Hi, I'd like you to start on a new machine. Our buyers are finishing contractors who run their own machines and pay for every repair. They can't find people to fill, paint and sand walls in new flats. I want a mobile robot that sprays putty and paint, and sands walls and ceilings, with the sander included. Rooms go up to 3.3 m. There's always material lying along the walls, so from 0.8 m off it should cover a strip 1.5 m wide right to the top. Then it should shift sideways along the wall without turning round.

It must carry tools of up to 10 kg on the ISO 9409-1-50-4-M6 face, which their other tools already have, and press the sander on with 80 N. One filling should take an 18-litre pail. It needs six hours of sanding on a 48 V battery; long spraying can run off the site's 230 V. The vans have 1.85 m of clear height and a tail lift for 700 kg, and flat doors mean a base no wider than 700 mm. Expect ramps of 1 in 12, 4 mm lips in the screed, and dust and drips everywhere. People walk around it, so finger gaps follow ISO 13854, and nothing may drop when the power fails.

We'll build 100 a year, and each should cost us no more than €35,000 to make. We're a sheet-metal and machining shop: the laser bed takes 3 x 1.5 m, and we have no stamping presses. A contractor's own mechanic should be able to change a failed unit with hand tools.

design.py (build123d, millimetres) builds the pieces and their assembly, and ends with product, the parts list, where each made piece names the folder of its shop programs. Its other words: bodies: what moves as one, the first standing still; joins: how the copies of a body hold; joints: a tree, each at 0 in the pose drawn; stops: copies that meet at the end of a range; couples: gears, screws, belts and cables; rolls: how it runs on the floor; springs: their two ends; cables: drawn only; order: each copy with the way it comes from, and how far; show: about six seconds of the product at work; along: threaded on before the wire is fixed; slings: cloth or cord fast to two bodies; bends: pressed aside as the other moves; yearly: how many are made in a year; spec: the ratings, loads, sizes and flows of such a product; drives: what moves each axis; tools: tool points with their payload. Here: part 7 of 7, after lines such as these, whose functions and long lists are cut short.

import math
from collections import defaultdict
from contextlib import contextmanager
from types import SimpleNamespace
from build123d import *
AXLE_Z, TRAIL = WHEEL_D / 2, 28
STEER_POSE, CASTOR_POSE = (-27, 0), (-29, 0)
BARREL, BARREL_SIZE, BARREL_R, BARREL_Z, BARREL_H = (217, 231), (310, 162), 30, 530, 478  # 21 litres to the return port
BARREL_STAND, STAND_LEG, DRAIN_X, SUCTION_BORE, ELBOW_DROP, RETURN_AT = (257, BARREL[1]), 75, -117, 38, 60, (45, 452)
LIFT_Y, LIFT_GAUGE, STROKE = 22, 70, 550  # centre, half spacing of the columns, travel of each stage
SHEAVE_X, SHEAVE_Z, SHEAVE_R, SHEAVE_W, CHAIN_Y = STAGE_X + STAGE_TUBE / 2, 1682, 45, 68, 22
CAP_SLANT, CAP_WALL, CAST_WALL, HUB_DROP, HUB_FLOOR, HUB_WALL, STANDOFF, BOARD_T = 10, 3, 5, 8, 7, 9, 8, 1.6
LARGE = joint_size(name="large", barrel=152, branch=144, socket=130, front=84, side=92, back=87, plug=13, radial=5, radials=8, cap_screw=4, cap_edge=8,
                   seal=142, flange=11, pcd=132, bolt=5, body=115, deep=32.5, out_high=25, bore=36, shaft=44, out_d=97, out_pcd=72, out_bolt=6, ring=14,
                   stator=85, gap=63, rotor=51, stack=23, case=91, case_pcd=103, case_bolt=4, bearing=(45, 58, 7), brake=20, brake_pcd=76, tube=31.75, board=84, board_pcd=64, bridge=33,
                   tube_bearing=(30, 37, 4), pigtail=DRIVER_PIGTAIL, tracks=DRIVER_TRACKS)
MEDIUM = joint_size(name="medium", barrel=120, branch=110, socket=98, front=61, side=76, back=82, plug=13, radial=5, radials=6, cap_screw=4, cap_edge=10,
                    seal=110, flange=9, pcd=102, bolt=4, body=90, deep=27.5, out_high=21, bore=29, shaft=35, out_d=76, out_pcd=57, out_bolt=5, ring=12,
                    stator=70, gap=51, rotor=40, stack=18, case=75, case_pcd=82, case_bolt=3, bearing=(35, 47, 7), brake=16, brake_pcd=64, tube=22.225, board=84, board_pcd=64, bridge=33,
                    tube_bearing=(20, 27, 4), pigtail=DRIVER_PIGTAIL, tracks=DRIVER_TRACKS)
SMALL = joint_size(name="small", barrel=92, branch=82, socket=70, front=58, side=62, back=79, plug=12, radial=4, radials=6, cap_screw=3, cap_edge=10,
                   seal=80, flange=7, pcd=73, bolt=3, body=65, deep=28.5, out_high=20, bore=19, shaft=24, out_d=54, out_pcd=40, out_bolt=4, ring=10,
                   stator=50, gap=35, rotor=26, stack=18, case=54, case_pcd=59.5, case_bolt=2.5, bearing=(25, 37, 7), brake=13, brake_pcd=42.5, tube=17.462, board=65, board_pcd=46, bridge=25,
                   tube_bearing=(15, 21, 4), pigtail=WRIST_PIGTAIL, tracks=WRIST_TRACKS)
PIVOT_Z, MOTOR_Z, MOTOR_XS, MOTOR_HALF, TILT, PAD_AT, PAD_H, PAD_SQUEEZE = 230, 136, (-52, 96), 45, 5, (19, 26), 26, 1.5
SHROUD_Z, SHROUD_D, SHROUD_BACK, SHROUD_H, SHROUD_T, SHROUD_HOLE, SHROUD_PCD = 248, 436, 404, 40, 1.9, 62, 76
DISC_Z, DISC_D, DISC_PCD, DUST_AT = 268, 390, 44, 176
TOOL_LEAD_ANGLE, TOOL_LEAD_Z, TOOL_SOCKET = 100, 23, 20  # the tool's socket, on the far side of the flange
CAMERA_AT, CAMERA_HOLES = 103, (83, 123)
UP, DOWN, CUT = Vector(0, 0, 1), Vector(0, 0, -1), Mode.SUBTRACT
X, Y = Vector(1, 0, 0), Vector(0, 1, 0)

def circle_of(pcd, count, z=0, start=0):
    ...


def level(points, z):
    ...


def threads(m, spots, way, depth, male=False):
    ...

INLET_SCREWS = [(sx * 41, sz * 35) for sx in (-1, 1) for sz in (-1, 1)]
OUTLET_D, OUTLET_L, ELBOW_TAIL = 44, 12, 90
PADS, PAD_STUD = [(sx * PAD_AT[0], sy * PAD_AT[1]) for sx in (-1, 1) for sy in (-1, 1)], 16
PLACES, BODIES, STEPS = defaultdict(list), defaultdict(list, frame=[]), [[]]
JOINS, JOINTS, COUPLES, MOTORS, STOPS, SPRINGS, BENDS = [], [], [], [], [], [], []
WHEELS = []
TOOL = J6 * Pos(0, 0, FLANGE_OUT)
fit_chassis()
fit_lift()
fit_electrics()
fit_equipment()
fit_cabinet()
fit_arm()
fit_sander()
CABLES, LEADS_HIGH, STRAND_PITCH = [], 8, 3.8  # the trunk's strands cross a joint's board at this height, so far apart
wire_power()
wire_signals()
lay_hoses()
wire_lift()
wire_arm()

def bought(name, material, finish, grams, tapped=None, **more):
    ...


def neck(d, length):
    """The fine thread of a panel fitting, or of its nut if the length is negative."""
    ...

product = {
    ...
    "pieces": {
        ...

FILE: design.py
        "Power inlet": bought("mains inlet 230 V 32 A with flap and brass inserts", "plastic", "black plastic", 240, threads(4, level(INLET_SCREWS, 0), UP, 6)),
        "Panel nut M20": bought("panel nut M20 x 1.5", "brass", "nickel", 10, neck(20, -5)),
        "Panel nut M22": bought("panel nut M22 x 1.5", "brass", "nickel", 10, neck(22, -5)),
        "Panel nut M40": bought("panel nut M40 x 1.5", "brass", "nickel", 24, neck(40, -5)),
        "Large reducer": bought("strain wave reducer, high-torque hollow unit 32 with crossed roller bearing, 160 to 1, 281 N m mean, 484 peak", "alloy steel", "grey steel", 2300, threads(LARGE.case_bolt, circle_of(LARGE.case_pcd, 4, LARGE.rear, 45), UP, 8)),
        "Large reducer output": bought("strain wave reducer, high-torque hollow unit 32 with crossed roller bearing, 160 to 1, 281 N m mean, 484 peak", "bearing steel", "bright steel", 680, threads(LARGE.out_bolt, circle_of(LARGE.out_pcd, 8, LARGE.out), DOWN, 11)),
        "Large reducer input": bought("strain wave reducer, high-torque hollow unit 32 with crossed roller bearing, 160 to 1, 281 N m mean, 484 peak", "alloy steel", "bright steel", 300),
        "Large stator": bought("frameless torque motor 85 x 23, bore 51, 48 V, 2.4 N m, 3200 rpm", "laminated silicon steel and copper", "copper", 460),
        "Large rotor": bought("frameless torque motor 85 x 23, bore 51, 48 V, 2.4 N m, 3200 rpm", "steel ring with neodymium magnets", "nickel", 191),
        "Large brake": bought("hollow spring-applied brake 3 N m, 48 V", "steel", "zinc steel", 560, threads(3, circle_of(LARGE.board_pcd, 3, LARGE.brake_end), UP, 6)),
        "Large brake disc": bought("hollow spring-applied brake 3 N m, 48 V", "steel", "steel", 70),
        "Large rotor bearing outer ring": bought("deep groove ball bearing 6809-2RS", "bearing steel", "steel", 20),
        "Large rotor bearing inner ring": bought("deep groove ball bearing 6809-2RS", "bearing steel", "steel", 20),
        "Large wave washer": bought("wave washer for a bearing of 58, 90 N at 2 high", "spring steel", "blackened steel", 1.3, flexible=True),
        "Large tube bearing outer ring": bought("deep groove ball bearing 6706-ZZ", "bearing steel", "steel", 4),
        "Large tube bearing inner ring": bought("deep groove ball bearing 6706-ZZ", "bearing steel", "steel", 4),
        "Large motor encoder ring": bought("magnetic encoder ring for the motor, joint size 32", "steel", "blackened steel", 24),
        "Large output encoder ring": bought("absolute magnetic encoder ring, 14 bit, joint size 32", "steel", "blackened steel", 9),
        "Large seal": bought("rotary lip seal 130 x 142 x 6", "rubber NBR", "black rubber", 20),
        "Large trunk plug": bought("keyed hybrid plug pair, two pairs of 40 A, bus and Ethernet, with T branch, on a saddle for 91", "PA6", "yellow plastic", 14),
        "Medium reducer": bought("strain wave reducer, high-torque hollow unit 25 with crossed roller bearing, 160 to 1, 140 N m mean, 229 peak", "alloy steel", "grey steel", 1100, threads(MEDIUM.case_bolt, circle_of(MEDIUM.case_pcd, 4, MEDIUM.rear, 45), UP, 8)),
        "Medium reducer output": bought("strain wave reducer, high-torque hollow unit 25 with crossed roller bearing, 160 to 1, 140 N m mean, 229 peak", "bearing steel", "bright steel", 320, threads(MEDIUM.out_bolt, circle_of(MEDIUM.out_pcd, 8, MEDIUM.out), DOWN, 11)),
        "Medium reducer input": bought("strain wave reducer, high-torque hollow unit 25 with crossed roller bearing, 160 to 1, 140 N m mean, 229 peak", "alloy steel", "bright steel", 150),
        "Medium stator": bought("frameless torque motor 70 x 18, bore 40, 48 V, 1.25 N m, 4800 rpm", "laminated silicon steel and copper", "copper", 260),
        "Medium rotor": bought("frameless torque motor 70 x 18, bore 40, 48 V, 1.25 N m, 4800 rpm", "steel ring with neodymium magnets", "nickel", 100),
        "Medium brake": bought("hollow spring-applied brake 1.5 N m, 48 V", "steel", "zinc steel", 300, threads(3, circle_of(MEDIUM.board_pcd, 3, MEDIUM.brake_end), UP, 6)),
        "Medium brake disc": bought("hollow spring-applied brake 1.5 N m, 48 V", "steel", "steel", 40),
        "Medium rotor bearing outer ring": bought("deep groove ball bearing 6807-2RS", "bearing steel", "steel", 15),
        "Medium rotor bearing inner ring": bought("deep groove ball bearing 6807-2RS", "bearing steel", "steel", 15),
        "Medium wave washer": bought("wave washer for a bearing of 47, 70 N at 2 high", "spring steel", "blackened steel", 0.9, flexible=True),
        "Medium tube bearing outer ring": bought("deep groove ball bearing 6704-ZZ", "bearing steel", "steel", 3),
        "Medium tube bearing inner ring": bought("deep groove ball bearing 6704-ZZ", "bearing steel", "steel", 3),
        "Medium motor encoder ring": bought("magnetic encoder ring for the motor, joint size 25", "steel", "blackened steel", 38),
        "Medium output encoder ring": bought("absolute magnetic encoder ring, 14 bit, joint size 25", "steel", "blackened steel", 16),
        "Medium seal": bought("rotary lip seal 98 x 110 x 6", "rubber NBR", "black rubber", 15),
        "Medium trunk plug": bought("keyed hybrid plug pair, two pairs of 40 A, bus and Ethernet, with T branch, on a saddle for 75", "PA6", "yellow plastic", 14),
        "Small reducer": bought("strain wave reducer, high-torque hollow unit 17 with crossed roller bearing, 120 to 1, 51 N m mean, 70 peak", "alloy steel", "grey steel", 520, threads(SMALL.case_bolt, circle_of(SMALL.case_pcd, 4, SMALL.rear, 45), UP, 8)),
        "Small reducer output": bought("strain wave reducer, high-torque hollow unit 17 with crossed roller bearing, 120 to 1, 51 N m mean, 70 peak", "bearing steel", "bright steel", 150, threads(SMALL.out_bolt, circle_of(SMALL.out_pcd, 8, SMALL.out), DOWN, 11)),
        "Small reducer input": bought("strain wave reducer, high-torque hollow unit 17 with crossed roller bearing, 120 to 1, 51 N m mean, 70 peak", "alloy steel", "bright steel", 90),
        "Small stator": bought("frameless torque motor 50 x 18, bore 26, 48 V, 0.54 N m, 4500 rpm", "laminated silicon steel and copper", "copper", 140),
        "Small rotor": bought("frameless torque motor 50 x 18, bore 26, 48 V, 0.54 N m, 4500 rpm", "steel ring with neodymium magnets", "nickel", 49),
        "Small brake": bought("hollow spring-applied brake 0.5 N m, 48 V", "steel", "zinc steel", 120, threads(3, circle_of(SMALL.board_pcd, 3, SMALL.brake_end), UP, 6)),
        "Small brake disc": bought("hollow spring-applied brake 0.5 N m, 48 V", "steel", "steel", 15),
        "Small rotor bearing outer ring": bought("deep groove ball bearing 6805-2RS", "bearing steel", "steel", 11),
        "Small rotor bearing inner ring": bought("deep groove ball bearing 6805-2RS", "bearing steel", "steel", 11),
        "Small wave washer": bought("wave washer for a bearing of 37, 50 N at 2 high", "spring steel", "blackened steel", 0.7, flexible=True),
        "Small tube bearing outer ring": bought("deep groove ball bearing 6702-ZZ", "bearing steel", "steel", 2),
        "Small tube bearing inner ring": bought("deep groove ball bearing 6702-ZZ", "bearing steel", "steel", 2),
        "Small motor encoder ring": bought("magnetic encoder ring for the motor, joint size 17", "steel", "blackened steel", 22),
        "Small output encoder ring": bought("absolute magnetic encoder ring, 14 bit, joint size 17", "steel", "blackened steel", 7),
        "Small seal": bought("rotary lip seal 70 x 80 x 6", "rubber NBR", "black rubber", 9),
        "Small trunk plug": bought("keyed hybrid plug pair, two pairs of 40 A, bus and Ethernet, with T branch, on a saddle for 54", "PA6", "yellow plastic", 14),
        "Lead sleeve": bought("silicone insulating sleeve (cable bush) 2.2 x 4, 5 long", "silicone", "white rubber", 0.05),
        "Standoff": bought("hexagon standoff M3 x 8, male and female", "brass", "brass", 2, threads(3, [(0, 0, 0)], DOWN, 5, True) + threads(3, [(0, 0, STANDOFF)], DOWN, 5)),
        "Sander motor": bought("brushless gear motor 48 V 800 W, 900 rpm, 8.5 N m and 15 peak, with driver, 24 V sensor port and flanged spindle", "aluminium and steel", "#2a2a2c paint", 3300, threads(5, circle_of(SHROUD_PCD, 4, SHROUD_Z, 45), DOWN, 10) + [t for s, x in zip((-1, 1), MOTOR_XS) for t in threads(8, [(x, 0, PIVOT_Z)], X * -s, 14)]),
        "Sander spindle": bought("brushless gear motor 48 V 800 W, 900 rpm, 8.5 N m and 15 peak, with driver, 24 V sensor port and flanged spindle", "steel", "steel", 320, threads(5, circle_of(DISC_PCD, 4, DISC_Z), DOWN, 9)),
        "Sanding pad": bought("foam-backed abrasive pad 390, grit 180, self-adhesive", "foam", "light grey foam", 260),
        "Bristle rim": bought("strip brush ring 432", "PA6", "black plastic", 110),
        "Pivot screw": bought("shoulder screw 10 x 12, M8", "alloy steel", "blackened steel", 23, threads(8, [(0, 0, 0)], DOWN, 12, True)),
        "Head buffer": bought("rubber buffer 16 x 26 with stud M6", "rubber", "black rubber", 12, threads(6, [(0, 0, 0)], DOWN, PAD_STUD, True)),
        "Float damper": bought("hydraulic damper M20, stroke 22, 300 N s/m", "stainless steel", "stainless steel", 90, neck(20, 14)),
        "Float damper rod": bought("hydraulic damper M20, stroke 22, 300 N s/m", "stainless steel", "bright steel", 20, threads(4, [(0, 0, 0)], DOWN, 10)),
        "Travel sensor": bought("linear position sensor 24 V, M20, stroke 22", "stainless steel", "stainless steel", 90, neck(20, 14)),
        "Travel sensor rod": bought("linear position sensor 24 V, M20, stroke 22", "stainless steel", "bright steel", 20, threads(4, [(0, 0, 0)], DOWN, 10)),
        "Pivot bush": bought("flanged plain bush 10 x 12 x 10", "bronze", "bronze", 4),
        "Wrist socket": bought("hybrid panel socket, thread M20, 48 V 40 A, bus and Ethernet, sealed", "brass", "nickel", 40, neck(TOOL_SOCKET, 12) + threads(TOOL_SOCKET, [(0, 0, 2)], UP, 9, True)),
        "Tool plug": bought("hybrid angled plug, thread M20, 48 V 40 A, bus and Ethernet, keyed, with two leads", "PA6", "black plastic", 55, threads(TOOL_SOCKET, [(0, 0, 3)], UP, 8)),
        "Range camera": bought("stereo range camera, power over Ethernet, 3 W", "aluminium", "#2a2a2c paint", 140, threads(4, [(r, 0, 0) for r in CAMERA_HOLES], UP, 8)),
        "Flange nut M5": bought("serrated flange nut M5, class 8, DIN 6923", "steel", "zinc steel", 2.1, threads(5, [(0, 0, 0)], UP, 5)),
        "Weld nut M6": bought("hexagon weld nut M6, DIN 929", "steel", "steel", 3, threads(6, [(0, 0, 0)], UP, 5)),
        "Washer M10": {"bought": "ISO7089 M10"},
        "Nut M8": {"bought": "ISO4032 M8"},
        "Set screw M3x6": {"bought": "ISO4026 M3x6"},
        "Lock nut M4": {"bought": "ISO10511 M4"},
        "Lock nut M6": {"bought": "ISO7040 M6"},
        "Lock nut M8": {"bought": "ISO7040 M8"},
        "Large washer M8": bought("large washer M8, ISO 7093", "steel", "zinc steel", 6),
        "Large washer M6": bought("shaft end washer 6.6 x 24 x 2", "steel", "zinc steel", 6.5),
        "Dowel 6x16": {"bought": "ISO2338 6x16"},
        "Set screw M5x10": {"bought": "ISO4026 M5x10"},
        "Set screw M6x25": {"bought": "ISO4026 M6x25"},
        "Dowel 4x24": {"bought": "ISO2338 4x24"},
        "Dowel 4x10": {"bought": "ISO2338 4x10"},
        "Dowel 6x20": {"bought": "ISO2338 6x20"},
        "Set screw M5x8": {"bought": "ISO4026 M5x8"},
        "Set screw M5x6": {"bought": "ISO4026 M5x6"},
        "Clinch nut M5": {"bought": "CLINCH M5"},
        "Countersunk screw M6x16": {"bought": "ISO10642 M6x16"},
        "Cap screw M5x25": {"bought": "ISO4762 M5x25"},
        "Countersunk screw M5x50": {"bought": "ISO10642 M5x50"},
        "Cap screw M8x25": {"bought": "ISO4762 M8x25"},
        "Button screw M8x16": {"bought": "ISO7380 M8x16"},
        "Button screw M5x16": {"bought": "ISO7380 M5x16"},
        "Cap screw M8x75": {"bought": "ISO4762 M8x75"},
        "Button screw M5x8": {"bought": "ISO7380 M5x8"},
        "Cap screw M6x12": {"bought": "ISO4762 M6x12"},
        "Button screw M6x12": {"bought": "ISO7380 M6x12"},
        "Button screw M5x10": {"bought": "ISO7380 M5x10"},
        "Cap screw M4x12": {"bought": "ISO4762 M4x12"},
        "Cap screw M4x8": {"bought": "ISO4762 M4x8"},
        "Button screw M6x8": {"bought": "ISO7380 M6x8"},
        "Cap screw M10x25": {"bought": "ISO4762 M10x25"},
        "Cap screw M6x30": {"bought": "ISO4762 M6x30"},
        "Cap screw M6x20": {"bought": "ISO4762 M6x20"},
        "Cap screw M5x30": {"bought": "ISO4762 M5x30"},
        "Cap screw M5x16": {"bought": "ISO4762 M5x16"},
        "Cap screw M8x16": {"bought": "ISO4762 M8x16"},
        "Cap screw M6x16": {"bought": "ISO4762 M6x16"},
        "Button screw M4x6": {"bought": "ISO7380 M4x6"},
        "Button screw M5x12": {"bought": "ISO7380 M5x12"},
        "Cap screw M4x10": {"bought": "ISO4762 M4x10"},
        "Cap screw M3x25": {"bought": "ISO4762 M3x25"},
        "Cap screw M5x20": {"bought": "ISO4762 M5x20"},
        "Cap screw M3x6": {"bought": "ISO4762 M3x6"},
        "Countersunk screw M5x16": {"bought": "ISO10642 M5x16"},
        "Cap screw M3x10": {"bought": "ISO4762 M3x10"},
        "Cap screw M3x20": {"bought": "ISO4762 M3x20"},
        "Cap screw M4x16": {"bought": "ISO4762 M4x16"},
        "Countersunk screw M5x14": {"bought": "ISO10642 M5x14"},
        "Cap screw M2.5x10": {"bought": "ISO4762 M2.5x10"},
        "Cap screw M3x12": {"bought": "ISO4762 M3x12"},
        "Countersunk screw M4x12": {"bought": "ISO10642 M4x12"},
        "Button screw M4x10": {"bought": "ISO7380 M4x10"},
        "Button screw M4x14": {"bought": "ISO7380 M4x14"},
        "Button screw M5x14": {"bought": "ISO7380 M5x14"},
        "Cap screw M5x10": {"bought": "ISO4762 M5x10"},
        "Button screw M6x16": {"bought": "ISO7380 M6x16"},
        "Cap screw M8x30": {"bought": "ISO4762 M8x30"},
        "Cap screw M4x40": {"bought": "ISO4762 M4x40"},
        "Cap screw M10x30": {"bought": "ISO4762 M10x30"},
        "Button screw M10x25": {"bought": "ISO7380 M10x25"},
        "Countersunk screw M8x40": {"bought": "ISO10642 M8x40"},
        "Button screw M6x20": {"bought": "ISO7380 M6x20"},
        "Cap screw M8x50": {"bought": "ISO4762 M8x50"},
        "Countersunk screw M5x25": {"bought": "ISO10642 M5x25"},
    },
    "bodies": dict(BODIES),
    "joins": JOINS,
    "joints": JOINTS,
    "couples": COUPLES,
    "stops": STOPS,
    "drives": MOTORS,
    "tools": [{"on": "Tool flange-1", "at": list(TOOL.position), "payload_kg": 10}],  # the rated 10 kg include the sander's own 9 kg
    "rolls": {"along": [1, 0, 0], "wheels": WHEELS},
    "slings": [["Bellows-1", "stage", "carriage"], ["Lower bellows-1", "frame", "carriage"], ["Cable chain-1", "frame", "carriage"]],  # the chain's links roll round its loop
    "springs": SPRINGS,
    "bends": BENDS,
    "cables": CABLES,
    "order": STEPS[0],
    "show": [
        {"move": {"left steering": -STEER_POSE[0], "left castor": -CASTOR_POSE[0]}, "seconds": 0.6},
        {"move": {"roll": -250, "left wheel": -math.degrees(250 / AXLE_Z), "left castor wheel": -math.degrees(250 / AXLE_Z)}, "seconds": 1},
        {"move": {"J2": 14, "J3": -12, "J4": 2, "sanding disc": 720}, "seconds": 1},
        {"move": {"lift": STROKE, "sheave": math.degrees(STROKE / SHEAVE_R), "sanding disc": 2160}, "seconds": 1.6},
        {"move": {"J1": 24, "J5": -24, "J6": 40, "sanding disc": 3240}, "seconds": 1},
        {"move": {"lift": 150, "sheave": math.degrees(150 / SHEAVE_R), "J1": -24, "J5": 24, "J6": -40, "sanding disc": 5040}, "seconds": 1.6},
        {"move": {"lift": 0, "sheave": 0, "J1": 0, "J2": 0, "J3": 0, "J4": 0, "J5": 0, "J6": 0, "sanding disc": 5760}, "seconds": 1},
    ],
    "spec": {"size": [None, 700, None], "grams": 575000, "volts": 48, "run_hours": 6, "mates": [["Tool flange-1", "PCD 50"]],
             "loads": [{"on": "Sanding pad-1", "newtons": 80, "way": [1, 0, 0]}],
             "flows": [{"of": "putty", "in": [*BARREL, BARREL_Z + 100], "out": [BARREL[0] + DRAIN_X, BARREL[1] - ELBOW_TAIL + 2, BARREL_Z - ELBOW_DROP], "bore": 32}]},
}
